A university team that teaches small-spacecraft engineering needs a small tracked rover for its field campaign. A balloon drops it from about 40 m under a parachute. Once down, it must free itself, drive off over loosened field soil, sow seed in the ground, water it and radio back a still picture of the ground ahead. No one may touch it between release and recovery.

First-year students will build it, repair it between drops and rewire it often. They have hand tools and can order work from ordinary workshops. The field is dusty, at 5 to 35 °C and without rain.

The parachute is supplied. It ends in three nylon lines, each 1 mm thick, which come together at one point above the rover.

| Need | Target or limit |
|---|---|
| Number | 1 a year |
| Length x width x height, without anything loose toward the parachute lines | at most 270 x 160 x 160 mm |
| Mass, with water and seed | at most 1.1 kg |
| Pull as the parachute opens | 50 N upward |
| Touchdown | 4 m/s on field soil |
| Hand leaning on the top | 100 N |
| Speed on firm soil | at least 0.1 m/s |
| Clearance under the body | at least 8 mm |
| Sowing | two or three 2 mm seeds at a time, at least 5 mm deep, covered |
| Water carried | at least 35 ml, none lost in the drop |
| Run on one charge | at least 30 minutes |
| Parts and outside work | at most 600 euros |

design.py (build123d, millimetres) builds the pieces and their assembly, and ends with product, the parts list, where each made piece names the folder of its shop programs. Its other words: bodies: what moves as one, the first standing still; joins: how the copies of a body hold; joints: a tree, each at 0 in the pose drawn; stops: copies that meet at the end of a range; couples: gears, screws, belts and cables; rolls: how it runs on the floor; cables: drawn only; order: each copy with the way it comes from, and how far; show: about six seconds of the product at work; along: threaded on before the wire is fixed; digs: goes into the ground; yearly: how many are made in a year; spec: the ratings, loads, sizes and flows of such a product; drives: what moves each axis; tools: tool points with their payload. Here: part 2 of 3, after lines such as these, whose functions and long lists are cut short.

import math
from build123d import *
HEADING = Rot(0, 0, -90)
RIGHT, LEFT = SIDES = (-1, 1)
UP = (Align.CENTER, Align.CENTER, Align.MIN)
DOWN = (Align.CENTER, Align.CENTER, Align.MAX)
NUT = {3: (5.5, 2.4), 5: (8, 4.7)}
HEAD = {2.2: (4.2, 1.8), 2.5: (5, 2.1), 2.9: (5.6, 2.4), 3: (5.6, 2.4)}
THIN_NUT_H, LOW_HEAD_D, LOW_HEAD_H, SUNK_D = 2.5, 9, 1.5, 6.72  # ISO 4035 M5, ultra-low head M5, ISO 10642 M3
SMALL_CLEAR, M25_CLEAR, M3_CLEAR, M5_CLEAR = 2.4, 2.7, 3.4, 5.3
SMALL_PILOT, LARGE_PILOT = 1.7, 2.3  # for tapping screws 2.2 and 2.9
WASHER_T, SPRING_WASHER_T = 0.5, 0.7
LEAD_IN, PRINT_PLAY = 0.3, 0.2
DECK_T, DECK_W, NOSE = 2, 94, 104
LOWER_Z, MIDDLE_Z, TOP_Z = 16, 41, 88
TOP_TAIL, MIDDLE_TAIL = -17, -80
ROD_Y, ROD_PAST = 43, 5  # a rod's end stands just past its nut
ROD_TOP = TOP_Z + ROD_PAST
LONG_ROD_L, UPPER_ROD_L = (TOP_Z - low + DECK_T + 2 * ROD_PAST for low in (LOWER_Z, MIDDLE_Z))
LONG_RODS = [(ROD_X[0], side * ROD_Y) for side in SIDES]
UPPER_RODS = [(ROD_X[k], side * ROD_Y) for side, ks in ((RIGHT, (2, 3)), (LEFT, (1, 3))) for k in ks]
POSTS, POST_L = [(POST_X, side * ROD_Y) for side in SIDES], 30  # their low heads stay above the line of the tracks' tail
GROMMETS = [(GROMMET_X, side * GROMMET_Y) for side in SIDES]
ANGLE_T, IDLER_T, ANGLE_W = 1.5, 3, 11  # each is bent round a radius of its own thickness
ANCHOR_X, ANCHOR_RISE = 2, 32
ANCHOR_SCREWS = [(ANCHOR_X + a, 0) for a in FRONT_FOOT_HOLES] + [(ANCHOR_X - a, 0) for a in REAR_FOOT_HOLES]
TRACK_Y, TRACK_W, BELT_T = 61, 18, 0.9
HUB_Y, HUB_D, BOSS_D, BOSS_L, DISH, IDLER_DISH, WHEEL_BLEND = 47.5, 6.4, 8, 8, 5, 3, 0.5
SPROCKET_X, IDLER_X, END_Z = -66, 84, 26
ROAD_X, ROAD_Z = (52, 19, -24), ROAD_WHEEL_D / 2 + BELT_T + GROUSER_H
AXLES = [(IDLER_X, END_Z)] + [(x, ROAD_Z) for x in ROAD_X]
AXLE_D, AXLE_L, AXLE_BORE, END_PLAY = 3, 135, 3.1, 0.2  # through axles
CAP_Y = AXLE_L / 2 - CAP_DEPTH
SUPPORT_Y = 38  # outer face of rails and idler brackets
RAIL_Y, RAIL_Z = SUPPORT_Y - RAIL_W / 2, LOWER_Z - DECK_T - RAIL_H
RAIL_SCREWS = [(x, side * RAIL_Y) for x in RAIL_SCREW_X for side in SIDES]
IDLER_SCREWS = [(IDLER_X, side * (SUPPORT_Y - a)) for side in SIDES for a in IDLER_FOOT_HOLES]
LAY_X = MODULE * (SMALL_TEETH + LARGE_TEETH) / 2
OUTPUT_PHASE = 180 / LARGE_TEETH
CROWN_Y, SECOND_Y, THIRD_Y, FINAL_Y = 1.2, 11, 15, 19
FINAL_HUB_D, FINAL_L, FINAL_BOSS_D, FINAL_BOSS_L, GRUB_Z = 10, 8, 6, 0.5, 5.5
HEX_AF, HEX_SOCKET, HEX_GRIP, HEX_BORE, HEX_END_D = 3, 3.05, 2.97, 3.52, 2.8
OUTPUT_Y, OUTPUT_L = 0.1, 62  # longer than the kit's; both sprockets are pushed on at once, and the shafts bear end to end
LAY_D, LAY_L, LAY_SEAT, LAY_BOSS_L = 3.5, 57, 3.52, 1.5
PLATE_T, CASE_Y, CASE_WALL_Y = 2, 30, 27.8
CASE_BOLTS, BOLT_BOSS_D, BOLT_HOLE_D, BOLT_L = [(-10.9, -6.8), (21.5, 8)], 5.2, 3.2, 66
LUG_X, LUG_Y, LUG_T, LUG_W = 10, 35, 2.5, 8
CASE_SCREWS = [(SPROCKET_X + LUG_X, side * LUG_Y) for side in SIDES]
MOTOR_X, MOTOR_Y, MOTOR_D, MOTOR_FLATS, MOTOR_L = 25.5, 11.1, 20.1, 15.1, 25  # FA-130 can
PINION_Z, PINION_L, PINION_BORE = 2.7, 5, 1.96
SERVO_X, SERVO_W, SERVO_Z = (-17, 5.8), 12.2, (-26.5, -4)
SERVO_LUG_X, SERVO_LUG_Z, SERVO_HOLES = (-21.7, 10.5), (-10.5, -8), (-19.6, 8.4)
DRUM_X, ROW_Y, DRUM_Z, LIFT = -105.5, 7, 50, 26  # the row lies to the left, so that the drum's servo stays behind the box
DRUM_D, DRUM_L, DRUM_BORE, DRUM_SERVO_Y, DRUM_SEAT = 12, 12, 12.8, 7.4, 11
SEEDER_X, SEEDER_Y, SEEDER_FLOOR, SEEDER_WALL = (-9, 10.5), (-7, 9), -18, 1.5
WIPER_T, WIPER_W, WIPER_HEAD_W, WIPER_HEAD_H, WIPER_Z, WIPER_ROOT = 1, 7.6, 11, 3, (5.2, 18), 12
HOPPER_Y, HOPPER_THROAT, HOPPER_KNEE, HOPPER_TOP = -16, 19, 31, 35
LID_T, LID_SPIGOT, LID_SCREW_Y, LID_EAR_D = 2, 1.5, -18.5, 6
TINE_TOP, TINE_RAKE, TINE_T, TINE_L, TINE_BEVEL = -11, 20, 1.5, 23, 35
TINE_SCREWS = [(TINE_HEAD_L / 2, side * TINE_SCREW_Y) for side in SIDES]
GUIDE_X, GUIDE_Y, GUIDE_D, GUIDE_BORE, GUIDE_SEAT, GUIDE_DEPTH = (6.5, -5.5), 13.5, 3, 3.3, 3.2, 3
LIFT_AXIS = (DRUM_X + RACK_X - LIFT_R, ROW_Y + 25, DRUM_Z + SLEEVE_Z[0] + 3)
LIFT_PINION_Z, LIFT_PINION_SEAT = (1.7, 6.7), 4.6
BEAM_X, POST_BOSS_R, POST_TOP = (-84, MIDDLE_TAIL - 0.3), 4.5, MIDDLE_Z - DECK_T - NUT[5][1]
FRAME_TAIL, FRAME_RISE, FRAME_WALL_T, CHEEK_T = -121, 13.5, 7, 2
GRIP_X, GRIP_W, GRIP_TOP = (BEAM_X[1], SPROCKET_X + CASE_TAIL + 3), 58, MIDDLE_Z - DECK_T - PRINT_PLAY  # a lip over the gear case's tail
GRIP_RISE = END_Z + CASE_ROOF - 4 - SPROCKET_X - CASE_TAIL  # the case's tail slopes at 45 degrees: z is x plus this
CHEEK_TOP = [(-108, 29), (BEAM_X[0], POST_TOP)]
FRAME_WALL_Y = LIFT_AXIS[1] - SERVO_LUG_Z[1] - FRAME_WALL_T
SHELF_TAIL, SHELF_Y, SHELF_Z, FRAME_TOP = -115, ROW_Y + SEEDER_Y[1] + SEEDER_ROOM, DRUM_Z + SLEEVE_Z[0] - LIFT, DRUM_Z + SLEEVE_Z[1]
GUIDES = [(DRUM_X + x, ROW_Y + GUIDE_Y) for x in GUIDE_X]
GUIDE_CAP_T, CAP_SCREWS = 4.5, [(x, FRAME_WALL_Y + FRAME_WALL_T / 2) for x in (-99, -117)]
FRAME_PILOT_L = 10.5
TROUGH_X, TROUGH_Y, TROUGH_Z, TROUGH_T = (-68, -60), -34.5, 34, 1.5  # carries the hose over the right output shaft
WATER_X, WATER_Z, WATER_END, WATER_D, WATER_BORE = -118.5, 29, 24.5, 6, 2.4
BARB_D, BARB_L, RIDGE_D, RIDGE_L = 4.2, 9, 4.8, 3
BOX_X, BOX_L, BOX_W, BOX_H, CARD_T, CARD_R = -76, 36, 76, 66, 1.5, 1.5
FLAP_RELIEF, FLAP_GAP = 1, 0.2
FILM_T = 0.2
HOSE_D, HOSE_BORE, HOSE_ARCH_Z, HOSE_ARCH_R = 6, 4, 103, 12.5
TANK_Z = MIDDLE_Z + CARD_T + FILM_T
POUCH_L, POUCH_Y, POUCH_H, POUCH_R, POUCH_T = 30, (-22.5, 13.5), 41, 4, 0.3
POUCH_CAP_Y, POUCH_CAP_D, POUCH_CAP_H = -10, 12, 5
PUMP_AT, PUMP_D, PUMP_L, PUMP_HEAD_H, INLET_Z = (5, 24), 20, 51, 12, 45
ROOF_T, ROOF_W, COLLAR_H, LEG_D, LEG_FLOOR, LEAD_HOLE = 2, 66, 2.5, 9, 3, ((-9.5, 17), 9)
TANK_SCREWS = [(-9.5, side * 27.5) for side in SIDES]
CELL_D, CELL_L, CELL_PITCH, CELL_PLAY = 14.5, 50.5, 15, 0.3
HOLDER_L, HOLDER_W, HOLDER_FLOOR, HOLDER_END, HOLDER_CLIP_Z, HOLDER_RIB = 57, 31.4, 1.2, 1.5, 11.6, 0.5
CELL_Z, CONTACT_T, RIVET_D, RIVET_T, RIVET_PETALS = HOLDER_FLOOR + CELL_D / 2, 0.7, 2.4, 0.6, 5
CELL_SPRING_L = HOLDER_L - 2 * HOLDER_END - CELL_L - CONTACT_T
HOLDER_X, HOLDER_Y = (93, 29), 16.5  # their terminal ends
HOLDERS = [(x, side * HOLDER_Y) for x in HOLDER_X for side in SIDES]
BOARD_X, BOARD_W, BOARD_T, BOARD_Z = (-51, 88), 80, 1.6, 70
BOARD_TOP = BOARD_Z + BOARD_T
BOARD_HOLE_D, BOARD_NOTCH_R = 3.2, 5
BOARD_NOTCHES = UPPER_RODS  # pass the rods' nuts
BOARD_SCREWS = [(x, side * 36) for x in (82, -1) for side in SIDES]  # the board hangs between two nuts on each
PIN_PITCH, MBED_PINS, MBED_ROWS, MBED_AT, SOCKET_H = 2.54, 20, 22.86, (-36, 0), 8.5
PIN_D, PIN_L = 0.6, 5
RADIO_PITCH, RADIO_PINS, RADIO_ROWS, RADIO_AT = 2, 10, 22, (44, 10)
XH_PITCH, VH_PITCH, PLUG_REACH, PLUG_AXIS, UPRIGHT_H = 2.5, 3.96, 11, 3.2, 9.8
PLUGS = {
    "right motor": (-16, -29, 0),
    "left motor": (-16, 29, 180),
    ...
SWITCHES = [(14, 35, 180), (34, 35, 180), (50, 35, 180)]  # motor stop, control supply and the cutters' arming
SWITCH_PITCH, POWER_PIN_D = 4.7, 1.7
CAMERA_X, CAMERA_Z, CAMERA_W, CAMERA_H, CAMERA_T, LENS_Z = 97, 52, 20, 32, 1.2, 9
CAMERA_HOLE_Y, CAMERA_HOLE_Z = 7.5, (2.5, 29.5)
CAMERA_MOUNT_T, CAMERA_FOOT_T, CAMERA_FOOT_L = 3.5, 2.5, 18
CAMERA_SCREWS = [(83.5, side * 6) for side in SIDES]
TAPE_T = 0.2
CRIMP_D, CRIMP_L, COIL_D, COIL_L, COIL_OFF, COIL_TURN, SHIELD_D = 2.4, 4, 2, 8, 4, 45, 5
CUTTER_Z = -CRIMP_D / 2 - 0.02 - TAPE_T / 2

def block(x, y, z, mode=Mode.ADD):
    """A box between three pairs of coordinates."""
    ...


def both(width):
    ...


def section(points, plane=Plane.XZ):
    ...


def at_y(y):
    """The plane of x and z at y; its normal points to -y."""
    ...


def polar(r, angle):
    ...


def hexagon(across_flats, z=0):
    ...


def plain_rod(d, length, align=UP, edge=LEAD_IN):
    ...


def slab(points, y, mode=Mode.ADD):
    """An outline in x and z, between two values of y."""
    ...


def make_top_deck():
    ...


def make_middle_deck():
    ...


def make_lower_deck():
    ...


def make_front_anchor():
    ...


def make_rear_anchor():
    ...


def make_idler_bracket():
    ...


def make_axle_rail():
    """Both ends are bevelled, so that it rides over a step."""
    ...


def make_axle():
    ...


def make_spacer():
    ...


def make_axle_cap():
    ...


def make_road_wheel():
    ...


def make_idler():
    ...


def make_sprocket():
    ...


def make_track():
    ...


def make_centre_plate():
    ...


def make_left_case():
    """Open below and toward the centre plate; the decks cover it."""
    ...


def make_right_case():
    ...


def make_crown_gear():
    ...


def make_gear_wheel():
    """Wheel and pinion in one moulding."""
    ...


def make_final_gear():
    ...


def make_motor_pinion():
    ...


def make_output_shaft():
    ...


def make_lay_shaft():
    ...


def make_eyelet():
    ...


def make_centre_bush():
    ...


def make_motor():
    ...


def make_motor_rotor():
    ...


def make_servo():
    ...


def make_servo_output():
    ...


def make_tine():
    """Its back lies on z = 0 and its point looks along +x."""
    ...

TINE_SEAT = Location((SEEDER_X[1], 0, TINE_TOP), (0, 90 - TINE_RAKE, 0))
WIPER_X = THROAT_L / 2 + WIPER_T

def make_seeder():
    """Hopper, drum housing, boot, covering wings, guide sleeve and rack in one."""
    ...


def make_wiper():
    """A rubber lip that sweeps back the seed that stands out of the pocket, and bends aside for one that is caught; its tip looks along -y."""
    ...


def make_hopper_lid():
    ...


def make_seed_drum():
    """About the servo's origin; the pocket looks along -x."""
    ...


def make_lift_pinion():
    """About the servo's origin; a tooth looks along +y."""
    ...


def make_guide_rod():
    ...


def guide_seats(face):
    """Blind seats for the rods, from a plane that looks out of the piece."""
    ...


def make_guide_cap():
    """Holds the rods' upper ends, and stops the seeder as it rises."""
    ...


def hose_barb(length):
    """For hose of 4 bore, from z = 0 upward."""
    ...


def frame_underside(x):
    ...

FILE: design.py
def make_tail_frame():
    """In the rover's own coordinates. It carries the lift, the water outlet and the box's overhang."""
    beam, front, (servo_x, _, servo_z) = BEAM_X[0], DRUM_X + SEEDER_X[1], LIFT_AXIS
    wall, way_r = (FRAME_WALL_Y, FRAME_WALL_Y + FRAME_WALL_T), HOSE_D / 2 + PRINT_PLAY
    with BuildPart() as frame:
        block(BEAM_X, both(DECK_W), (LOWER_Z, POST_TOP))
        block(BEAM_X, both(2 * wall[1]), (POST_TOP, MIDDLE_Z))
        for x, y in POSTS:
            block((beam, x + POST_BOSS_R), (math.copysign(ROD_Y - POST_BOSS_R, y), math.copysign(DECK_W / 2, y)), (LOWER_Z, POST_TOP))
        with Locations(*[(x, y, POST_TOP) for x, y in POSTS]):
            Hole(M5_CLEAR / 2)
        with Locations(*[(BOX_X + x, y, MIDDLE_Z) for x, y in TANK_SCREWS]):
            Cylinder(FRAME_WALL_T / 2, FRAME_PILOT_L + 2, align=DOWN)
            Hole(LARGE_PILOT / 2, FRAME_PILOT_L)
        # A lip bears on the gear case's sloping tail and holds it down
        slab([*[(x, x + GRIP_RISE) for x in GRIP_X], *[(x, GRIP_TOP) for x in GRIP_X[::-1]]], both(GRIP_W))
        # Shelf for the rods, wall for the lift's servo, and a cheek that guards the hose
        slab([frame_underside(beam), frame_underside(SHELF_TAIL), (SHELF_TAIL, SHELF_Z), (beam, SHELF_Z)], (SHELF_Y, wall[0]))
        guide_seats(Plane.XY.offset(SHELF_Z))
        slab([frame_underside(beam), frame_underside(FRAME_TAIL), (FRAME_TAIL, FRAME_TOP), (front, FRAME_TOP), (front, MIDDLE_Z), (beam, MIDDLE_Z)], wall)
        with Locations(at_y(wall[1])), Locations((servo_x, servo_z)):
            with Locations((0, -sum(SERVO_X) / 2)):
                Box(SERVO_W + 2 * PRINT_PLAY, SERVO_X[1] - SERVO_X[0] + 2 * PRINT_PLAY, FRAME_WALL_T, align=UP, mode=Mode.SUBTRACT)
            with Locations(*[(0, -z) for z in SERVO_HOLES]):
                Cylinder(SMALL_PILOT / 2, FRAME_WALL_T, align=UP, mode=Mode.SUBTRACT)
        with Locations(*[(x, y, FRAME_TOP) for x, y in CAP_SCREWS]):
            Hole(LARGE_PILOT / 2, FRAME_PILOT_L)
        slab([frame_underside(beam), frame_underside(SHELF_TAIL), *CHEEK_TOP], (-DECK_W / 2, CHEEK_T - DECK_W / 2))
        # Trough and eye for the hose
        floor, lip = TROUGH_Z - way_r - TROUGH_T, POST_BOSS_R - ROD_Y
        block((beam, TROUGH_X[1]), (lip, TROUGH_Y + HOSE_D / 2), (floor, floor + TROUGH_T))
        block(TROUGH_X, (lip - TROUGH_T / 2, lip + TROUGH_T / 2), (floor, TROUGH_Z + way_r))
        with Locations(Plane.YZ.offset(BEAM_X[1])), Locations((TROUGH_Y, TROUGH_Z)):
            Cylinder(way_r + 0.1, BEAM_X[1] - beam, align=DOWN, mode=Mode.SUBTRACT)
        # The outlet drips on the covered row
        with Locations(at_y(ROW_Y - WATER_D / 2)), Locations((WATER_X, WATER_Z)):
            Cylinder(WATER_D / 2, wall[0] - ROW_Y + WATER_D, align=DOWN)
            add(hose_barb(BARB_L))
        with Locations((WATER_X, ROW_Y, WATER_Z)):
            Cylinder(WATER_D / 2 - 0.5, WATER_Z - WATER_END, align=DOWN)
            Cylinder(WATER_BORE / 2, WATER_Z - WATER_END, align=DOWN, mode=Mode.SUBTRACT)
        with Locations(at_y(ROW_Y + WATER_BORE)), Locations((WATER_X, WATER_Z)):
            Cylinder(WATER_BORE / 2 - 0.1, WATER_BORE + WATER_D / 2 + BARB_L, align=UP, mode=Mode.SUBTRACT)
    return frame.part


# Water

BOX_KNEE = CARD_R + CARD_T
# For each pair of walls: the way it faces, its distance from the middle, the fold's length and the wall's
BOX_WALLS = [(0, BOX_L / 2, BOX_W - 2 * BOX_KNEE, BOX_W), (90, BOX_W / 2, BOX_L - 2 * BOX_KNEE, BOX_L - 2 * (CARD_T + FLAP_GAP))]


def make_box():
    with BuildPart() as box:
        Box(BOX_L - 2 * BOX_KNEE, BOX_W - 2 * BOX_KNEE, CARD_T, align=UP)
        for turn, out, fold, width in BOX_WALLS:
            with BuildPart(mode=Mode.PRIVATE) as wall:
                with BuildSketch(Plane.XZ), Locations((out - BOX_KNEE, BOX_KNEE)):
                    Circle(BOX_KNEE)
                    Circle(CARD_R, mode=Mode.SUBTRACT)
                    Rectangle(BOX_KNEE, BOX_KNEE, align=(Align.MIN, Align.MAX), mode=Mode.INTERSECT)
                extrude(amount=fold / 2, both=True)
                block((out - CARD_T, out), both(fold), (BOX_KNEE, BOX_H))
                block((out - CARD_T, out), both(width), (BOX_KNEE + FLAP_RELIEF, BOX_H))
            with PolarLocations(0, 2, turn):
                add(wall.part)
        with Locations(*TANK_SCREWS):
            Hole(M3_CLEAR / 2)
    return box.part


# The liner's cuff, anticlockwise from the right front corner: place on the rim in half sizes of the box,
# the way outward, and how far it puffs out, rises above the rim and hangs below it
CUFF = [
    (1, -1, -45, 2, 3, 17), (1, -0.75, 0, 1, 1, 9), (1, -0.5, 0, 2.5, 3, 8), (1, -0.25, 0, 1, 2, 6), (1, 0, 0, 3, 5, 8),
    (1, 0.25, 0, 1, 2, 12), (1, 0.5, 0, 2, 3, 10), (1, 0.75, 0, 1, 2, 13), (1, 1, 45, 3, 4, 12),
    (0.4, 1, 90, 2, 2, 10), (0, 1, 90, 1, 1, 13), (-0.4, 1, 90, 3, 3, 9), (-1, 1, 135, 8, 7, 12),
    (-1, 0.75, 180, 4, 3, 10), (-1, 0.5, 180, 8, 8, 14), (-1, 0.25, 180, 3, 4, 10), (-1, 0, 180, 7, 7, 13),
    (-1, -0.25, 180, 3, 4, 9), (-1, -0.5, 180, 8, 7, 14), (-1, -0.75, 180, 6, 2, 12), (-1, -1, 215, 10, 1, 19),
    (-0.5, -1, 270, 4, 2, 16), (0, -1, 270, 2, 1, 17), (0.5, -1, 270, 4, 3, 14),
]


def liner_ring(out, z):
    """A line round the box: out beyond its outer face and z above its underside, each from a row's three sizes."""
    points = []
    for u, v, way, *sizes in CUFF:
        x, y = polar(1, math.radians(way))
        far = out(*sizes) / max(abs(x), abs(y))
        if far < 0 and abs(u) == abs(v):
            x, y, far = u, v, out(*sizes)
        points.append((u * BOX_L / 2 + x * far, v * BOX_W / 2 + y * far, z(*sizes)))
    return Wire.make_polygon(points)


def make_liner():
    """A film bag: up the inside of the box, over its rim and down outside in creases."""
    def skin(t):
        return [
            liner_ring(lambda *s: -BOX_KNEE - 0.5 - t, lambda *s: CARD_T + t),
            liner_ring(lambda *s: -CARD_T - 0.2 - t, lambda *s: BOX_KNEE + 0.5 + t),
            liner_ring(lambda *s: -CARD_T - 0.2 - t, lambda *s: BOX_H + 0.2 + t),
            liner_ring(lambda puff, rise, hang: puff / 4, lambda puff, rise, hang: BOX_H + rise + 2 * t),
            liner_ring(lambda puff, rise, hang: 0.5 + puff + 2 * t, lambda puff, rise, hang: BOX_H - hang / 3),
            liner_ring(lambda puff, rise, hang: 0.5 + puff * 0.7 + 2 * t, lambda puff, rise, hang: BOX_H - hang),
        ]
    with BuildPart() as liner:
        add(Solid.make_loft(skin(0) + skin(FILM_T)[::-1], ruled=True))
        with Locations(*TANK_SCREWS):
            Hole(M3_CLEAR / 2, BOX_KNEE)
    return liner.part


def make_water_pouch():
    """Full, with its screw cap and elbow; it collapses as it empties, and so has no vent."""
    with BuildPart() as pouch:
        for t, mode in ((0, Mode.ADD), (POUCH_T, Mode.SUBTRACT)):
            with BuildPart(mode=mode) as skin:
                block(both(POUCH_L - 2 * t), (POUCH_Y[0] + t, POUCH_Y[1] - t), (t, POUCH_H - t))
                fillet(skin.edges(), POUCH_R - t)
        with Locations((PUMP_AT[0], POUCH_CAP_Y, POUCH_H)):
            Cylinder(POUCH_CAP_D / 2, POUCH_CAP_H - 2, align=UP)
            Cylinder(POUCH_CAP_D / 2 - 1, POUCH_CAP_H + 2, align=UP)
        with Locations(Plane((PUMP_AT[0], POUCH_CAP_Y, INLET_Z), z_dir=(0, 1, 0))):
            add(hose_barb(POUCH_CAP_D / 2 + BARB_L - 1))
            Cylinder(WATER_BORE / 2, POUCH_CAP_D / 2 + BARB_L, align=UP, mode=Mode.SUBTRACT)
        with Locations((PUMP_AT[0], POUCH_CAP_Y, POUCH_H - 1)):
            Cylinder(WATER_BORE, INLET_Z - POUCH_H + 2.5, align=UP, mode=Mode.SUBTRACT)
    return pouch.part


def make_pump():
    """Upright, with its head on top: the inlet looks along -y and the outlet up."""
    with BuildPart() as pump:
        add(plain_rod(PUMP_D - 2, PUMP_L, edge=1))
        with Locations((0, 0, PUMP_L - PUMP_HEAD_H)):
            add(plain_rod(PUMP_D, PUMP_HEAD_H, edge=0.5))
        with Locations(Plane((0, 0, INLET_Z), z_dir=(0, -1, 0))):
            add(hose_barb(PUMP_D / 2 + BARB_L - 1))
            Cylinder(WATER_BORE / 2 - 0.1, PUMP_D / 2 + BARB_L, align=UP, mode=Mode.SUBTRACT)
        with Locations((0, 0, PUMP_L)):
            add(hose_barb(BARB_L))
        with Locations((0, 0, INLET_Z - WATER_BORE)):
            Cylinder(WATER_BORE / 2, PUMP_L, align=UP, mode=Mode.SUBTRACT)
    return pump.part


SUCTION_Y = (POUCH_CAP_Y + POUCH_CAP_D / 2 + 0.5, PUMP_AT[1] - PUMP_D / 2 - 0.5)


def make_suction_hose():
    with BuildPart() as hose:
        Cylinder(HOSE_D / 2, SUCTION_Y[1] - SUCTION_Y[0], align=UP)
        Hole(HOSE_BORE / 2)
    return hose.part


def make_tank_holder():
    """A roof on two hollow legs; their screws hold pouch, pump, liner and box down on the tail frame."""
    with BuildPart() as holder:
        with BuildSketch(Plane.XY.offset(PUMP_L)):
            RectangleRounded(POUCH_L, ROOF_W, 2)
        extrude(amount=ROOF_T)
        with BuildSketch(Plane.XY.offset(PUMP_L)):
            with Locations(PUMP_AT):
                Circle(PUMP_D / 2 + 3)
                Circle(PUMP_D / 2 + PRINT_PLAY, mode=Mode.SUBTRACT)
            RectangleRounded(POUCH_L, ROOF_W, 2, mode=Mode.INTERSECT)
        extrude(amount=-COLLAR_H)
        with Locations(*TANK_SCREWS):
            Cylinder(LEG_D / 2, PUMP_L, align=UP)
        with Locations((0, 0, PUMP_L + ROOF_T)):
            with Locations(*TANK_SCREWS):
                CounterBoreHole(M3_CLEAR / 2, LEG_D / 2 - 1.3, PUMP_L + ROOF_T - LEG_FLOOR)
            with Locations(PUMP_AT):
                Hole(HOSE_D / 2 + 1)
            with Locations(LEAD_HOLE[0]):
                Hole(LEAD_HOLE[1] / 2)
    return holder.part


HOSE_START = (BOX_X + PUMP_AT[0], PUMP_AT[1], TANK_Z + PUMP_L + 0.5)
HOSE_END = (WATER_X, ROW_Y - WATER_D / 2 - 1, WATER_Z)
# Its run beside the box
HOSE_WAY = [(-70, 49, 86), (-63, 45, 71), (-48, 37, 63), (-22, 30, 62), (10, 29, 62), (50, 29, 62), (84, 29, 63), (102, 27, 57),
            (110, 21, 46), (111, 11, 34), (103, 1, 25), (86, -8, 20), (58, -16, 19.5), (26, -24, 19.5), (4, -33, 19.5),
            (-14, -40, 20), (-30, -40, 24), (-44, -38, 30.5)]
HOSE_TAIL = [(-97, -37, 32.5), (-108, -36.5, 30), (-116, -29, WATER_Z)]


def make_hose():
    """From the pump over the box's rim, under the board, round the nose and back between the decks."""
    x, y, _ = HOSE_START
    trough = [(along, TROUGH_Y, TROUGH_Z) for along in (TROUGH_X[1] + 2, BEAM_X[0] - 2)]
    straight = Vector(HOSE_END) - Vector(0, 2 * BARB_L, 0)
    with BuildPart() as hose:
        with BuildLine() as way:
            rise = Line(HOSE_START, (x, y, HOSE_ARCH_Z))
            arch = ThreePointArc(rise @ 1, (x, y + HOSE_ARCH_R, HOSE_ARCH_Z + HOSE_ARCH_R), (x, y + 2 * HOSE_ARCH_R, HOSE_ARCH_Z))
            Spline(arch @ 1, *HOSE_WAY, trough[0], tangents=((0, 0, -1), (-1, 0, 0)), tangent_scalars=(1, 1))
            Line(*trough)
            Spline(trough[1], *HOSE_TAIL, straight, tangents=((-1, 0, 0), (0, 1, 0)), tangent_scalars=(1, 1))
            Line(straight, HOSE_END)
        with BuildSketch(Plane(HOSE_START)):
            Circle(HOSE_D / 2)
            Circle(HOSE_BORE / 2, mode=Mode.SUBTRACT)
        sweep(path=way.wire())
    return hose.part


# Electrics

def make_grommet():
    """Slit, so that it goes round leads that have their plug on."""
    with BuildPart() as grommet:
        add(plain_rod(8, DECK_T + 3, Align.CENTER, 0.8))
        Cylinder(4, DECK_T, mode=Mode.SUBTRACT)
        Cylinder(2.5, DECK_T)
        Hole(1.5)
        block((0, 4), both(0.1), both(DECK_T + 3), Mode.SUBTRACT)
    return grommet.part


def make_cell():
    with BuildPart() as cell:
        add(plain_rod(CELL_D, CELL_L - 1.2, edge=0.4))
        Cylinder(2.5, CELL_L, align=UP)
    return cell.part


def make_cell_holder():
    """From its terminal end at x = 0 backward."""
    troughs = [(way * CELL_PITCH / 2, CELL_Z) for way in (-1, 1)]
    with BuildPart() as holder:
        block((-HOLDER_L, 0), both(HOLDER_W), (0, CELL_Z + CELL_D / 2))
        fillet(holder.edges().filter_by(Axis.X).group_by(Axis.Z)[-1], 7)
        block((HOLDER_END - HOLDER_L, -HOLDER_END), both(HOLDER_W), (HOLDER_CLIP_Z, 20), Mode.SUBTRACT)
        with BuildSketch(Plane.XZ), Locations((-HOLDER_L / 2, HOLDER_CLIP_Z)):
            RectangleRounded(20, 10, 3)
        extrude(amount=HOLDER_W, both=True, mode=Mode.SUBTRACT)
        with Locations(Plane.YZ.offset(-HOLDER_L / 2)), Locations(*troughs), Locations((0, CELL_PLAY / 2)):
            Cylinder((CELL_D + CELL_PLAY) / 2, HOLDER_L - 2 * HOLDER_END, mode=Mode.SUBTRACT)
        with Locations(Plane.YZ), Locations(*troughs):
            Hole(RIVET_D / 2)
        with GridLocations(0, HOLDER_W, 1, 2):
            block((-HOLDER_L, 0), both(2 * HOLDER_RIB), (0, HOLDER_FLOOR))
    return holder.part


def terminal(inside):
    """A rivet through the holder's end, its splayed head on z = 0; inside is the outline of what meets the cell."""
    head = [(0, 0), (0.8, 0), (0.8, RIVET_T), (2.2, RIVET_T), (2.2, 0), (RIVET_D / 2, 0), (RIVET_D / 2, -HOLDER_END)]
    with BuildPart() as rivet:
        revolve(section(head + [(r, -HOLDER_END - z) for r, z in inside]), Axis.Z)
        with PolarLocations(RIVET_D, RIVET_PETALS):
            Box(RIVET_D, 0.4, RIVET_T, align=UP, mode=Mode.SUBTRACT)
    return rivet.part


def make_plus_terminal():
    return terminal([(2.5, 0), (2.5, CONTACT_T), (0, CONTACT_T)])


def make_minus_terminal():
    return terminal([(4, 0), (2.5, CELL_SPRING_L), (1.9, CELL_SPRING_L), (3.2, 0.5), (0, 0.5)])


def make_holder_bridge():
    with BuildPart() as bridge:
        with BuildSketch():
            SlotCenterToCenter(CELL_PITCH, 0.4)
            with Locations(*[(way * CELL_PITCH / 2, 0) for way in (-1, 1)]):
                Circle(4)
        extrude(amount=CONTACT_T)
        with Locations((-CELL_PITCH / 2, 0)):
            Cone(4, 2.5, CELL_SPRING_L, align=UP)
        with GridLocations(CELL_PITCH, 0, 2, 1):
            Cylinder(RIVET_D / 2, HOLDER_END, align=DOWN)
            with Locations((0, 0, -HOLDER_END)):
                Cylinder(2.2, RIVET_T, align=DOWN)
    return bridge.part


def make_carrier_board():
    with BuildPart() as board:
        block(BOARD_X, both(BOARD_W), (0, BOARD_T))
        with Locations(*BOARD_SCREWS, *CAMERA_SCREWS):
            Hole(BOARD_HOLE_D / 2)
        with Locations(*BOARD_NOTCHES):
            Hole(BOARD_NOTCH_R)
        for places, pitch, pins in ((SWITCHES, SWITCH_PITCH, 3), ([PLUGS["motor pack"]], VH_PITCH, 2)):
            with Locations(*[place[:2] for place in places]), GridLocations(pitch, 0, pins, 1):
                Hole(POWER_PIN_D / 2)
    return board.part


MBED_Z = SOCKET_H + 2.5


def make_controller():
    with BuildPart() as module:
        block(both(26), both(54), (MBED_Z, MBED_Z + 1.6))
        with GridLocations(MBED_ROWS, 0, 2, 1):
            block(both(PIN_PITCH), both(MBED_PINS * PIN_PITCH), (SOCKET_H, MBED_Z))
        with Locations((0, 0, SOCKET_H)), GridLocations(MBED_ROWS, PIN_PITCH, 2, MBED_PINS):
            Cylinder(PIN_D / 2, PIN_L, align=DOWN)
        with Locations((0, 0, MBED_Z + 1.6)):
            block(both(14), (-16, -2), (0, 1.4))  # processor
            block(both(7.6), (19, 27), (0, 3.8))  # USB socket
            with Locations((0, 7)):
                Cylinder(2.5, 2, align=UP)  # reset button
    return module.part


def make_controller_pins():
    with BuildPart() as pins:
        with GridLocations(0, PIN_PITCH, 1, MBED_PINS):
            Cone(0.9, 0.4, 1, align=UP)
        Box(0.3, (MBED_PINS - 1) * PIN_PITCH, 0.1, align=UP)
    return pins.part


def make_controller_socket():
    with BuildPart() as socket:
        Box(PIN_PITCH, MBED_PINS * PIN_PITCH, SOCKET_H, align=UP)
        with Locations((0, 0, SOCKET_H)), GridLocations(0, PIN_PITCH, 1, MBED_PINS):
            Hole(PIN_D / 2 - 0.01, PIN_L + 0.5)
    return socket.part


def make_radio():
    """The module on its two socket strips."""
    with BuildPart() as radio:
        with GridLocations(0, RADIO_ROWS, 1, 2):
            Box(RADIO_PINS * RADIO_PITCH, 2, 6, align=UP)
        extrude(section([(11, -12.2), (11, 12.2), (-11, 12.2), (-17, 5), (-17, -5), (-11, -12.2)], Plane.XY.offset(6)), 1, dir=(0, 0, 1))
        block((-8, 9), both(18), (7, 9))
    return radio.part


def side_plug(pins, pitch=XH_PITCH, height=6.1):
    """A side-entry socket with its keyed plug in it, about its row of pins; the leads leave toward -y."""
    width = (pins - 1) * pitch + 4.9
    with BuildPart() as plug:
        block(both(width), (2 - PLUG_REACH, 2.3), (0, height))
        block(both(width - 1.6), (-PLUG_REACH, 2 - PLUG_REACH), (1, height - 0.7))
        with GridLocations(width - 3, 0, 2, 1):
            block(both(0.8), (2 - PLUG_REACH, -4), (height - 0.7, height), Mode.SUBTRACT)
    return plug.part


def upright_plug(pins):
    width = (pins - 1) * XH_PITCH + 4.9
    with BuildPart() as plug:
        Box(width, 5.8, 7, align=UP)
        Box(width - 1.6, 4.2, UPRIGHT_H, align=UP)
        with GridLocations(width - 3, 0, 2, 1):
            block(both(0.8), (-2.9, -2.1), (3, 7), Mode.SUBTRACT)
    return plug.part


def make_two_way_plug():
    return side_plug(2)


def make_three_way_plug():
    return side_plug(3)


def make_four_way_plug():
    return side_plug(4)


def make_power_plug():
    return side_plug(2, VH_PITCH, 8.5)


def make_upright_two_way_plug():
    return upright_plug(2)


def make_upright_three_way_plug():
    return upright_plug(3)


def make_slide_switch():
    with BuildPart() as switch:
        Box(12.7, 6.8, 6.5, align=UP)
        block((-3.5, 0.5), (-9, -3.4), (1.5, 5))
    return switch.part


CAMERA_HOLES = [(side * CAMERA_HOLE_Y, z) for side in SIDES for z in CAMERA_HOLE_Z]
CAMERA_LEAD_Z = BOARD_TOP + PLUG_AXIS - CAMERA_Z


def make_camera_board():
    """Upright on its lower edge, its back on x = 0."""
    with BuildPart() as camera:
        block((0, CAMERA_T), both(CAMERA_W), (0, CAMERA_H))
        with Locations(Plane.YZ):
            with Locations(*CAMERA_HOLES):
                Hole(1.2, 2)
            with Locations((0, CAMERA_LEAD_Z)):
                Box(10, 4, 4, align=DOWN)  # socket
        with Locations(Plane.YZ.offset(CAMERA_T)):
            with Locations((-4, 22)):
                Box(6, 6, 1, align=UP)
            with Locations((4.5, 21), (4.5, 25)):
                Box(5, 2.5, 1.2, align=UP)
            with Locations((0, 17)), GridLocations(3, 0, 5, 1):
                Box(1.6, 0.8, 0.6, align=UP)
    return camera.part


def make_camera_lens():
    with BuildPart() as lens:
        Box(11, 11, 4, align=UP)
        Cylinder(4.2, 6.5, align=UP)
        with Locations((0, 0, 6.5)):
            add(plain_rod(10, 2.2))
        with Locations((0, 0, 8.7)):
            Cone(2, 3.6, 0.8, align=DOWN, mode=Mode.SUBTRACT)
    return lens.part


def make_camera_mount():
    """About the camera's origin: an upright behind it and a foot under the carrier board."""
    foot_z = BOARD_Z - CAMERA_Z
    with BuildPart() as mount:
        block((-CAMERA_MOUNT_T, 0), both(CAMERA_W), (LENS_Z - 3, CAMERA_H))
        block((-CAMERA_FOOT_L, 0), both(CAMERA_W), (foot_z - CAMERA_FOOT_T, foot_z))
        with Locations(Plane.YZ):
            with Locations((0, CAMERA_LEAD_Z)):
                Box(11, 5, 2 * CAMERA_MOUNT_T, mode=Mode.SUBTRACT)
            with Locations(*[(side * CAMERA_HOLE_Y, CAMERA_HOLE_Z[1]) for side in SIDES]):
                Cylinder(2.4, 6, align=DOWN)
                Hole(SMALL_PILOT / 2, 6)
        with Locations(*[(x - CAMERA_X, y, foot_z) for x, y in CAMERA_SCREWS]):
            Hole(M3_CLEAR / 2, CAMERA_FOOT_T)
    return mount.part


def make_line_cutter():
    """Two crimp sleeves along x carry a nichrome coil, which stands off the tape so that the line can pass through it"""
    with BuildPart() as cutter:
        with Locations(Plane.YZ):
            with Locations((0, -COIL_OFF)):
                Cylinder(COIL_D / 2, COIL_L)
                Cylinder(COIL_D / 2 - 0.2, COIL_L, mode=Mode.SUBTRACT)
            with Locations(*[(0, 0, way * (COIL_L + CRIMP_L) / 2) for way in (-1, 1)]):
                Cylinder(CRIMP_D / 2, CRIMP_L)
        with GridLocations(COIL_L, 0, 2, 1):
            Box(0.4, 0.4, COIL_OFF - 0.85, align=DOWN)
    return cutter.part


def make_cutter_shield():
    """A ceramic bead round the coil keeps tape, film and fingers off the hot wire"""
    with BuildPart() as shield:
        with Locations(Plane.YZ), Locations((0, -COIL_OFF)):
            Cylinder(SHIELD_D / 2, COIL_L - 0.4)
            Cylinder(COIL_D / 2 + 0.05, COIL_L, mode=Mode.SUBTRACT)
    return shield.part


# Tape: most strips are drawn where they stick; the rod's, the corners' and the flags about their own origin

def folded_tape(points, plane, width):
    """A strip that follows points and lies to the left of that line."""
    line = [Vector(p) for p in points]
    normals = [Vector(a.Y - b.Y, b.X - a.X).normalized() for a, b in zip(line, line[1:])]
    mitres = [(m + n) / (1 + m.dot(n)) for m, n in zip(normals[:1] + normals, normals + normals[-1:])]
    back = [p + m * TAPE_T for p, m in zip(line, mitres)]
    with BuildPart() as tape:
        extrude(section(line + back[::-1], plane), width, dir=plane.z_dir)
    return tape.part


def flat_tape(points, plane):
    with BuildPart() as tape:
        extrude(section(points, plane), TAPE_T, dir=plane.z_dir)
    return tape.part


BOX_FRONT, BOX_REAR, BOX_SIDE = BOX_X + BOX_L / 2, BOX_X - BOX_L / 2, BOX_W / 2


def make_nut_tape():
    """Draped over the top deck's right rear nut."""
    with BuildPart() as tape:
        add(folded_tape([(-48, TOP_Z), (-47.5, 93), (-32, 93), (-27, TOP_Z), (-23, TOP_Z)], Plane.YZ.offset(-19), 24))
        add(flat_tape([(-20, 77), (-15, 86), (-10, 92), (-17, 100), (-22, 93)], at_y(-47.9)))
    return tape.part


def make_deck_tape():
    """Stands up from the top deck's left rear corner."""
    with BuildPart() as tape:
        add(folded_tape([(TOP_TAIL, 92), (TOP_TAIL, TOP_Z), (-6, TOP_Z)], at_y(36), 12))
        add(flat_tape([(24, TOP_Z), (46, TOP_Z), (50, 92), (38, 102), (26, 103)], Plane.YZ.offset(TOP_TAIL)))
    return tape.part


def make_label_tape():
    return folded_tape([(92, TOP_Z), (NOSE, TOP_Z), (NOSE, TOP_Z - DECK_T), (101, TOP_Z - DECK_T), (101, 70)], at_y(-18), 17)


def make_nose_tape():
    with BuildPart() as tape:
        add(folded_tape([(NOSE - 0.5, TOP_Z), (NOSE, TOP_Z), (NOSE, TOP_Z - DECK_T), (99, TOP_Z - DECK_T)], at_y(28), 23))
        add(flat_tape([(NOSE, 5), (NOSE, 28), (95, 18)], Plane.XY.offset(TOP_Z)))
    return tape.part


def make_board_tape():
    edge = -BOARD_W / 2
    return folded_tape([(edge + 6, BOARD_Z), (edge, BOARD_Z), (edge, 79)], Plane.YZ.offset(61), 16)


def make_rod_tape():
    """Wound round a rod, its tail along +x."""
    with BuildPart() as tape:
        Cylinder(2.5 + TAPE_T, 6, align=UP)
        add(flat_tape([(2, 0), (17, -17), (19, -17), (20, -12), (16, -7), (2, 6)], Plane.XZ))
        Cylinder(2.52, 20, mode=Mode.SUBTRACT)
    return tape.part


def make_camera_tape():
    return folded_tape([(109, 38), (100, 39), (CAMERA_X, 44), (CAMERA_X, CAMERA_Z + 5)], at_y(5.5), 11)


def make_side_tape():
    """Holds the box down to the middle deck's edge."""
    edge = -DECK_W / 2
    with BuildPart() as tape:
        add(flat_tape([(-60, 47), (-50, 39), (-36, 39), (-23, 45), (-12, 58), (-13, 67), (-29, 69), (-50, 57)], at_y(edge)))
        add(folded_tape([(BOX_FRONT, -25), (BOX_FRONT, -BOX_SIDE), (-52, edge - TAPE_T)], Plane.XY.offset(46), 8))
    return tape.part


def make_lower_box_tape():
    with BuildPart() as tape:
        add(flat_tape([(BOX_REAR, 45), (-62, 45), (-63, 52), (-80, 57), (BOX_REAR, 70)], at_y(-BOX_SIDE)))
        add(folded_tape([(BOX_REAR + 1, -BOX_SIDE), (BOX_REAR, -BOX_SIDE), (BOX_REAR, -26)], Plane.XY.offset(45), 24))
    return tape.part


def make_upper_box_tape():
    return folded_tape([(-67, -BOX_SIDE), (BOX_REAR, -BOX_SIDE), (BOX_REAR, -26)], Plane.XY.offset(73), 16)


def make_front_box_tape():
    with BuildPart() as tape:
        add(flat_tape([(-BOX_SIDE, 56), (-20, 59), (-8, 80), (-8, 98), (-28, 93), (-BOX_SIDE, 82)], Plane.YZ.offset(BOX_FRONT)))
        add(folded_tape([(BOX_FRONT, 1 - BOX_SIDE), (BOX_FRONT, -BOX_SIDE), (BOX_FRONT - 5, -BOX_SIDE)], Plane.XY.offset(57), 25))
    return tape.part


def make_corner_tape():
    """Round the box's left corners"""
    return folded_tape([(-10, 0), (0, 0), (0, -10)], Plane.XY, 40)


def make_rim_tape():
    with BuildPart() as tape:
        add(folded_tape([(-53, 112), (-53.5, 97), (BOX_FRONT, 90), (BOX_FRONT, 83)], at_y(38), 32))
        extrude(section([(6, 105), (19, 83), (27, 83), (38, 88), (38, 112), (32, 112)], Plane.YZ.offset(-60)), 10, dir=(1, 0, 0), mode=Mode.INTERSECT)
    return tape.part


def flag(points, loops):
    """Doubled tape with loops behind it, along x, for a cutter's crimp sleeves or a lead."""
    with BuildPart() as tape:
        add(flat_tape(points, Plane.XY))
        with Locations(*[Plane((x, 0, CUTTER_Z), z_dir=(1, 0, 0)) for x in loops]):
            Cylinder(CRIMP_D / 2 + 0.02 + TAPE_T, CRIMP_L - 1)
            Cylinder(CRIMP_D / 2 + 0.02, CRIMP_L - 1, mode=Mode.SUBTRACT)
    return tape.part


CRIMP_X = both(COIL_L + CRIMP_L)


def make_front_flag():
    return flag([(-19, -7), (-5, -14), (19, 3), (5, 16)], CRIMP_X)


def make_right_flag():
    return flag([(-11, 0), (8, -7), (31, 0), (6, 15)], CRIMP_X)


def make_left_flag():
    return flag([(-16, -5), (3, -15), (23, -4), (2, 13), (-3, 14), (-14, 9)], CRIMP_X)


def make_lead_tag():
    return flag([(-10, -3), (8, -3), (8, 20), (-9, 17)], CRIMP_X)


def make_grey_patch():
    return flag([(-5, -2), (8, -2), (7, 12), (-5, 11)], (-2, 5))

def make_cell_strap():
    """Grey tape over the right front cells."""
    top, wall = MIDDLE_Z + CELL_Z + CELL_D / 2, HOLDER_W / 2 - HOLDER_Y
    return folded_tape([(-42, top - 2.5), (-36, top - 0.7), (-29, top), (-5, top), (wall, top - 4), (wall, MIDDLE_Z + 2)], Plane.YZ.offset(47), 41)


# Fasteners

def make_screw(d, length):
    head_d, head_h = HEAD[d]
    with BuildPart() as screw:
        Cylinder(head_d / 2, head_h, align=UP)
        fillet(screw.edges().sort_by(Axis.Z)[-1], head_h / 2)
        Cylinder(d / 2, length, align=DOWN)
        with Locations((0, 0, head_h)):
            for turn in (0, 90):
                Box(d, d / 4, head_h / 2, rotation=(0, 0, turn), align=DOWN, mode=Mode.SUBTRACT)
    return screw.part


def make_countersunk_screw(length):
    with BuildPart() as screw:
        revolve(section([(0, 0), (SUNK_D / 2, 0), (1.5, 1.5 - SUNK_D / 2), (1.5, -length), (0, -length)]), Axis.Z)
        extrude(hexagon(2), -1.3, mode=Mode.SUBTRACT)
    return screw.part


def make_post_screw():
    with BuildPart() as screw:
        Cylinder(LOW_HEAD_D / 2, LOW_HEAD_H, align=UP)
        fillet(screw.edges().sort_by(Axis.Z)[-1], LOW_HEAD_H / 2)
        Cylinder(2.5, POST_L, align=DOWN)
        extrude(hexagon(3, LOW_HEAD_H), -2, mode=Mode.SUBTRACT)
    return screw.part


def make_nut(d, height=None):
    flats, height = NUT[d][0], height or NUT[d][1]
    with BuildPart() as nut:
        extrude(hexagon(flats), height)
        add(plain_rod(flats * 1.2, height, edge=flats * 0.11), mode=Mode.INTERSECT)
        Hole(d / 2)
    return nut.part


def make_washer():
    with BuildPart() as washer:
        Cylinder(3.5, WASHER_T, align=UP)
        Hole(1.6)
    return washer.part


def make_spring_washer():
    """Pressed flat."""
    with BuildPart() as washer:
        Cylinder(2.9, SPRING_WASHER_T, align=UP)
        Hole(1.55)
        block((0, 3), both(0.3), (0, SPRING_WASHER_T), Mode.SUBTRACT)
    return washer.part


def make_grub_screw():
    with BuildPart() as screw:
        add(plain_rod(3, 3, DOWN))
        extrude(hexagon(1.5), -1.2, mode=Mode.SUBTRACT)
    return screw.part


def make_rod(d, length):
    return plain_rod(d, length, DOWN, 0.12 * d)


# Places

def across(x, y, z, side, turn=0):
    """On a cross axis, y out on that side, the piece's z pointing outward; turn lifts its x."""
    return Pos(x, side * y, z) * Rot(-90 * side, 0, 0) * Rot(0, 0, -side * turn)


def from_below(x, y, z):
    return Pos(x, y, z) * Rot(180, 0, 0)


def output_place(y, side):
    return across(SPROCKET_X, y, END_Z, side, OUTPUT_PHASE)


def motor_place(side):
    return Plane((SPROCKET_X + MOTOR_X, side * MOTOR_Y, END_Z), (0, -1, 0), (-1, 0, 0)).location


def on_board(x, y, turn=0):
    return Pos(x, y, BOARD_TOP) * Rot(0, 0, turn)


def holder_end(x, y, way, depth=0):
    """On a cell's axis, depth inside the terminal end, z pointing forward."""
    return Plane((x - depth, y + way * CELL_PITCH / 2, MIDDLE_Z + CELL_Z), (0, 1, 0), (1, 0, 0)).location


GEARBOX = Pos(SPROCKET_X, 0, END_Z)
COMPOUND_GEARS = [across(SPROCKET_X + x, y, END_Z, side) for x, y in ((0, SECOND_Y), (LAY_X, THIRD_Y)) for side in SIDES]
SEEDER = Pos(DRUM_X, ROW_Y, DRUM_Z)
TINE = SEEDER * TINE_SEAT
DRUM_SERVO = SEEDER * Plane((0, -DRUM_SERVO_Y, 0), (0, 0, -1), (0, 1, 0)).location
TINE_SERVO = Plane(LIFT_AXIS, (0, 0, -1), (0, -1, 0)).location
TANK = Pos(BOX_X, 0, TANK_Z)
CAMERA = Pos(CAMERA_X, 0, CAMERA_Z)
FRONT_FLAG = Plane((167, -1, 25), (0.5, 0.87, 0), (0.52, -0.3, 0.8)).location
RIGHT_FLAG = Plane((-43, -55, 106), (0, 0, 1), (0, -1, 0)).location
LEFT_FLAG = Plane((-35, 44, 112), (0, 1, 0), (1, 0, 0)).location
LEAD_TAG = Plane((146, -32, 16), (0.4, 0.9, 0), (0.72, -0.32, 0.6)).location
GREY_PATCH = Plane((158, -24, 27), (0.85, 0.25, -0.4), (0.45, -0.57, 0.6)).location
CUTTERS = [flag * Pos(0, 0, CUTTER_Z) * Rot(COIL_TURN, 0, 0) for flag in (FRONT_FLAG, RIGHT_FLAG, LEFT_FLAG)]
UNDER_LOWER, UNDER_TOP = LOWER_Z - DECK_T, TOP_Z - DECK_T
CLAMPED = ((LOWER_Z, LONG_RODS), (MIDDLE_Z, LONG_RODS), (MIDDLE_Z, UPPER_RODS), (TOP_Z, LONG_RODS + UPPER_RODS))
ROD_NUTS = [(x, y, z) for top, rods in CLAMPED for z in (top - DECK_T - NUT[5][1], top) for x, y in rods]

if __name__ == "__main__":
    nut_m3, nut_m5, screw_8, screw_12, screw_25 = make_nut(3), make_nut(5), make_screw(3, 8), make_screw(3, 12), make_screw(3, 25)
    tapping_small, tapping_long, tapping_large = make_screw(2.2, 6.5), make_screw(2.2, 9.5), make_screw(2.9, 13)
    track, sprocket, idler, road_wheel = make_track(), make_sprocket(), make_idler(), make_road_wheel()
    crown, gear_wheel, final = make_crown_gear(), make_gear_wheel(), make_final_gear()
    cell, holder = make_cell(), make_cell_holder()
    assembly = Compound(children=[
        Pos(0, 0, LOWER_Z) * make_lower_deck(),  # Lower deck-1
        Pos(0, 0, MIDDLE_Z) * make_middle_deck(),  # Middle deck-1
        Pos(0, 0, TOP_Z) * make_top_deck(),  # Top deck-1
        *[Pos(x, y, ROD_TOP) * make_rod(5, LONG_ROD_L) for x, y in LONG_RODS],  # Long rod
        *[Pos(x, y, ROD_TOP) * make_rod(5, UPPER_ROD_L) for x, y in UPPER_RODS],  # Upper rod
        *[Pos(*at) * nut_m5 for at in ROD_NUTS],  # Rod nut
        *[from_below(x, y, UNDER_LOWER) * make_post_screw() for x, y in POSTS],  # Post screw
        *[Pos(x, y, POST_TOP) * nut_m5 for x, y in POSTS],  # Post nut
        *[Pos(x, y, MIDDLE_Z) * make_nut(5, THIN_NUT_H) for x, y in POSTS],  # Thin nut
        *[Pos(x, y, MIDDLE_Z - DECK_T / 2) * make_grommet() for x, y in GROMMETS],  # Grommet
        Pos(ANCHOR_X, 0, TOP_Z) * make_front_anchor(),  # Front anchor-1
        Pos(ANCHOR_X, 0, TOP_Z) * Rot(0, 0, 180) * make_rear_anchor(),  # Rear anchor-1
        *[from_below(x, y, UNDER_TOP) * screw_12 for x, y in ANCHOR_SCREWS],  # Anchor screw
        *[Pos(x, y, TOP_Z + ANGLE_T) * nut_m3 for x, y in ANCHOR_SCREWS],  # Anchor nut

        *[Pos(0, side * RAIL_Y, RAIL_Z) * make_axle_rail() for side in SIDES],  # Axle rail
        *[from_below(x, y, RAIL_Z) * make_countersunk_screw(25) for x, y in RAIL_SCREWS[:6]],  # Long rail screw
        *[from_below(x, y, RAIL_Z) * make_countersunk_screw(12) for x, y in RAIL_SCREWS[6:]],  # Short rail screw
        *[Pos(x, y, LOWER_Z) * nut_m3 for x, y in RAIL_SCREWS],  # Rail nut
        *[Pos(IDLER_X, side * SUPPORT_Y, LOWER_Z) * Rot(0, 0, -90 * side) * make_idler_bracket() for side in SIDES],  # Idler bracket
        *[from_below(x, y, UNDER_LOWER) * screw_8 for x, y in IDLER_SCREWS],  # Bracket screw
        *[Pos(x, y, LOWER_Z + IDLER_T) * nut_m3 for x, y in IDLER_SCREWS],  # Bracket nut
        *[across(x, -AXLE_L / 2, z, LEFT) * make_axle() for x, z in AXLES],  # Axle
        *[across(x, SUPPORT_Y + END_PLAY / 2, z, side) * make_spacer() for side in SIDES for x, z in AXLES],  # Spacer
        *[across(IDLER_X, HUB_Y, END_Z, side) * idler for side in SIDES],  # Idler
        *[across(x, HUB_Y, ROAD_Z, side) * road_wheel for side in SIDES for x in ROAD_X],  # Road wheel
        *[across(x, CAP_Y, z, side) * make_axle_cap() for side in SIDES for x, z in AXLES],  # Axle cap
        *[output_place(HUB_Y, side) * sprocket for side in SIDES],  # Sprocket
        *[Pos(0, side * TRACK_Y, 0) * Rot(90, 0, 0) * track for side in SIDES],  # Track

        GEARBOX * make_centre_plate(),  # Centre plate-1
        GEARBOX * make_right_case(),  # Right case-1
        GEARBOX * make_left_case(),  # Left case-1
        output_place(0, LEFT) * make_centre_bush(),  # Centre bush-1
        across(SPROCKET_X + LAY_X, -LAY_L / 2, END_Z, LEFT) * make_lay_shaft(),  # Lay shaft-1
        *[output_place(CASE_WALL_Y, side) * make_eyelet() for side in SIDES],  # Eyelet
        *[motor_place(side) * make_motor() for side in SIDES],  # Motor
        *[motor_place(side) * make_motor_rotor() for side in SIDES],  # Motor rotor
        *[motor_place(side) * Pos(0, 0, PINION_Z) * make_motor_pinion() for side in SIDES],  # Motor pinion
        *[across(SPROCKET_X + LAY_X, CROWN_Y, END_Z, side) * crown for side in SIDES],  # Crown gear
        *[place * gear_wheel for place in COMPOUND_GEARS],  # Gear wheel
        *[output_place(FINAL_Y, side) * final for side in SIDES],  # Final gear
        *[output_place(FINAL_Y + GRUB_Z, side) * Pos(0, -HEX_AF / 2 - 3, 0) * Rot(90, 0, 0) * make_grub_screw() for side in SIDES],  # Grub screw
        *[output_place(OUTPUT_Y, side) * make_output_shaft() for side in SIDES],  # Output shaft
        *[across(SPROCKET_X + x, BOLT_L / 2, END_Z + z, RIGHT) * make_rod(3, BOLT_L) for x, z in CASE_BOLTS],  # Case stud
        *[across(SPROCKET_X + x, CASE_Y, END_Z + z, side) * nut_m3 for side in SIDES for x, z in CASE_BOLTS],  # Case nut
        *[from_below(x, y, UNDER_LOWER) * screw_8 for x, y in CASE_SCREWS],  # Lug screw
        *[Pos(x, y, LOWER_Z + LUG_T) * nut_m3 for x, y in CASE_SCREWS],  # Lug nut

        Location() * make_tail_frame(),  # Tail frame-1
        *[Pos(x, y, SHELF_Z - GUIDE_DEPTH) * make_guide_rod() for x, y in GUIDES],  # Guide rod
        Pos(0, 0, FRAME_TOP) * make_guide_cap(),  # Guide cap-1
        *[Pos(x, y, FRAME_TOP + GUIDE_CAP_T) * tapping_large for x, y in CAP_SCREWS],  # Cap screw
        *[place * make_servo() for place in (TINE_SERVO, DRUM_SERVO)],  # Servo
        *[place * make_servo_output() for place in (TINE_SERVO, DRUM_SERVO)],  # Servo output
        *[place * from_below(x, 0, SERVO_LUG_Z[0]) * tapping_long for place in (TINE_SERVO, DRUM_SERVO) for x in SERVO_HOLES],  # Servo screw
        TINE_SERVO * make_lift_pinion(),  # Lift pinion-1
        TINE_SERVO * Pos(0, 0, LIFT_PINION_SEAT) * make_screw(2.5, 6),  # Pinion screw-1
        SEEDER * make_seeder(),  # Seeder-1
        TINE * make_tine(),  # Tine-1
        *[TINE * Pos(x, y, TINE_T) * tapping_small for x, y in TINE_SCREWS],  # Tine screw
        DRUM_SERVO * make_seed_drum(),  # Seed drum-1
        DRUM_SERVO * Pos(0, 0, DRUM_SEAT) * make_screw(2.5, 12),  # Spline screw-1
        SEEDER * Plane.YZ.location * Pos(0, WIPER_Z[1], WIPER_X - WIPER_T) * make_wiper(),  # Wiper-1
        SEEDER * Pos(0, 0, HOPPER_TOP) * make_hopper_lid(),  # Hopper lid-1
        SEEDER * Pos(0, LID_SCREW_Y, HOPPER_TOP + LID_T) * tapping_small,  # Lid screw-1

        Pos(BOX_X, 0, MIDDLE_Z) * make_box(),  # Box-1
        Pos(BOX_X, 0, MIDDLE_Z) * make_liner(),  # Liner-1
        TANK * make_water_pouch(),  # Water pouch-1
        TANK * Pos(*PUMP_AT) * make_pump(),  # Pump-1
        TANK * across(PUMP_AT[0], SUCTION_Y[0], INLET_Z, LEFT) * make_suction_hose(),  # Suction hose-1
        TANK * make_tank_holder(),  # Tank holder-1
        *[TANK * Pos(x, y, LEG_FLOOR) * tapping_large for x, y in TANK_SCREWS],  # Tank screw
        Location() * make_hose(),  # Hose-1

        *[Pos(x, y, MIDDLE_Z) * holder for x, y in HOLDERS],  # Cell holder
        *[holder_end(x, y, -1) * make_plus_terminal() for x, y in HOLDERS],  # Plus terminal
        *[holder_end(x, y, 1) * make_minus_terminal() for x, y in HOLDERS],  # Minus terminal
        *[holder_end(x, y, 0, HOLDER_L - HOLDER_END) * make_holder_bridge() for x, y in HOLDERS],  # Holder bridge
        *[holder_end(x, y, -1, HOLDER_END + CONTACT_T + CELL_L) * cell for x, y in HOLDERS],  # Cell
        *[holder_end(x, y, 1, HOLDER_END + CELL_SPRING_L) * Rot(180, 0, 0) * cell for x, y in HOLDERS],  # Cell

        Pos(0, 0, BOARD_Z) * make_carrier_board(),  # Carrier board-1
        *[Pos(x, y, TOP_Z) * make_washer() for x, y in BOARD_SCREWS],  # Board washer
        *[Pos(x, y, TOP_Z + WASHER_T) * make_spring_washer() for x, y in BOARD_SCREWS],  # Spring washer
        *[Pos(x, y, TOP_Z + WASHER_T + SPRING_WASHER_T) * screw_25 for x, y in BOARD_SCREWS],  # Board screw
        *[Pos(x, y, z) * nut_m3 for z in (UNDER_TOP - NUT[3][1], BOARD_TOP, BOARD_Z - NUT[3][1]) for x, y in BOARD_SCREWS],  # Board nut
        *[on_board(*MBED_AT) * Pos(x, 0, 0) * make_controller_socket() for x in both(MBED_ROWS)],  # Controller socket
        on_board(*MBED_AT) * make_controller(),  # Controller-1
        *[on_board(*MBED_AT) * Pos(x, 0, MBED_Z + 1.6) * make_controller_pins() for x in both(MBED_ROWS)],  # Controller pins
        on_board(*RADIO_AT) * make_radio(),  # Radio-1
        *[on_board(*at) * make_two_way_plug() for at in list(PLUGS.values())[:6]],  # Two-way plug
        *[on_board(*PLUGS[name]) * make_upright_two_way_plug() for name in ("left cutter", "pump")],  # Upright two-way plug
        on_board(*PLUGS["drum servo"]) * make_upright_three_way_plug(),  # Upright three-way plug-1
        on_board(*PLUGS["tine servo"]) * make_three_way_plug(),  # Three-way plug-1
        on_board(*PLUGS["camera"]) * make_four_way_plug(),  # Four-way plug-1
        on_board(*PLUGS["motor pack"]) * make_power_plug(),  # Power plug-1
        *[on_board(*at) * make_slide_switch() for at in SWITCHES],  # Slide switch
        CAMERA * make_camera_mount(),  # Camera mount-1
        CAMERA * make_camera_board(),  # Camera board-1
        CAMERA * Pos(CAMERA_T, 0, LENS_Z) * Rot(0, 90, 0) * make_camera_lens(),  # Camera lens-1
        *[CAMERA * Pos(CAMERA_T, side * CAMERA_HOLE_Y, CAMERA_HOLE_Z[1]) * Rot(0, 90, 0) * tapping_small for side in SIDES],  # Camera screw
        *[from_below(x, y, BOARD_Z - CAMERA_FOOT_T) * screw_8 for x, y in CAMERA_SCREWS],  # Mount screw
        *[Pos(x, y, BOARD_TOP) * nut_m3 for x, y in CAMERA_SCREWS],  # Mount nut
        *[place * make_line_cutter() for place in CUTTERS],  # Line cutter
        *[place * make_cutter_shield() for place in CUTTERS],  # Cutter shield

        FRONT_FLAG * make_front_flag(),  # Front flag-1
        RIGHT_FLAG * make_right_flag(),  # Right flag-1
        LEFT_FLAG * make_left_flag(),  # Left flag-1
        LEAD_TAG * make_lead_tag(),  # Lead tag-1
        GREY_PATCH * make_grey_patch(),  # Grey patch-1
        Location() * make_cell_strap(),  # Cell strap-1
        Location() * make_nut_tape(),  # Nut tape-1
        Location() * make_deck_tape(),  # Deck tape-1
        Location() * make_label_tape(),  # Label tape-1
        Location() * make_nose_tape(),  # Nose tape-1
        Location() * make_board_tape(),  # Board tape-1
        Pos(*LONG_RODS[0], 70) * Rot(0, 0, 205) * make_rod_tape(),  # Rod tape-1
        Location() * make_camera_tape(),  # Camera tape-1
        Location() * make_side_tape(),  # Side tape-1
        Location() * make_lower_box_tape(),  # Lower box tape-1
        Location() * make_upper_box_tape(),  # Upper box tape-1
        Location() * make_front_box_tape(),  # Front box tape-1
        *[Pos(x, BOX_SIDE, 46) * Rot(0, 0, turn) * make_corner_tape() for x, turn in ((BOX_FRONT, 0), (BOX_REAR, 90))],  # Corner tape
        Location() * make_rim_tape(),  # Rim tape-1
    ])
    assembly.locate(HEADING)


# Lists for the product

def copies(name, first, last=None):
    return [f"{name}-{k}" for k in (range(1, first + 1) if last is None else range(first, last + 1))]


def made(name, material, finish):
    return {name: {"folder": name.lower().replace(" ", "_"), "material": material, "finish": finish}}


def bought(what, *names, **more):
    return {name: {"bought": what, **more} for name in names}


def kit(what, material, finish, *names):
    return {name: {"bought": f"{what} {name.lower()}", "material": material, "finish": finish} for name in names}


def point(place, *local):
    return (place * Pos(*local)).position


def turned(vector):
    return [round(v, 4) for v in point(HEADING, *vector)]


def port(place, local, way):
    """Where a lead leaves a piece, and the way it leaves."""
    return point(place, *local), point(place, *way) - place.position


def pin(name, k, pins=2, pitch=XH_PITCH):
    x, place = (k - (pins + 1) / 2) * pitch, on_board(*PLUGS[name])
    if name in ("left cutter", "pump", "drum servo"):
        return port(place, (x, 0, UPRIGHT_H), (0, 0, 1))
    return port(place, (x, -PLUG_REACH, PLUG_AXIS), (0, -1, 0))


def cell_terminal(holder, way):
    return port(holder_end(*HOLDERS[holder], way), (0, 0, RIVET_T), (0, 0, 1))


def crimp(place, way):
    return port(place, (way * (COIL_L / 2 + CRIMP_L), 0, CUTTER_Z), (way, 0, 0))


def lead(d, colour, start, way, end, rising=0):
    """The first points, as many as rising says, go up and down with the seeder."""
    points = [[turned(start[0]), turned(start[1])], *[[turned(p)] for p in way], [turned(end[0]), turned(-end[1])]]
    return {"d": d, "finish": {"red": "#d8202c"}.get(colour, colour) + " plastic", "through": [["tine" if k < rising else "frame", *p] for k, p in enumerate(points)]}
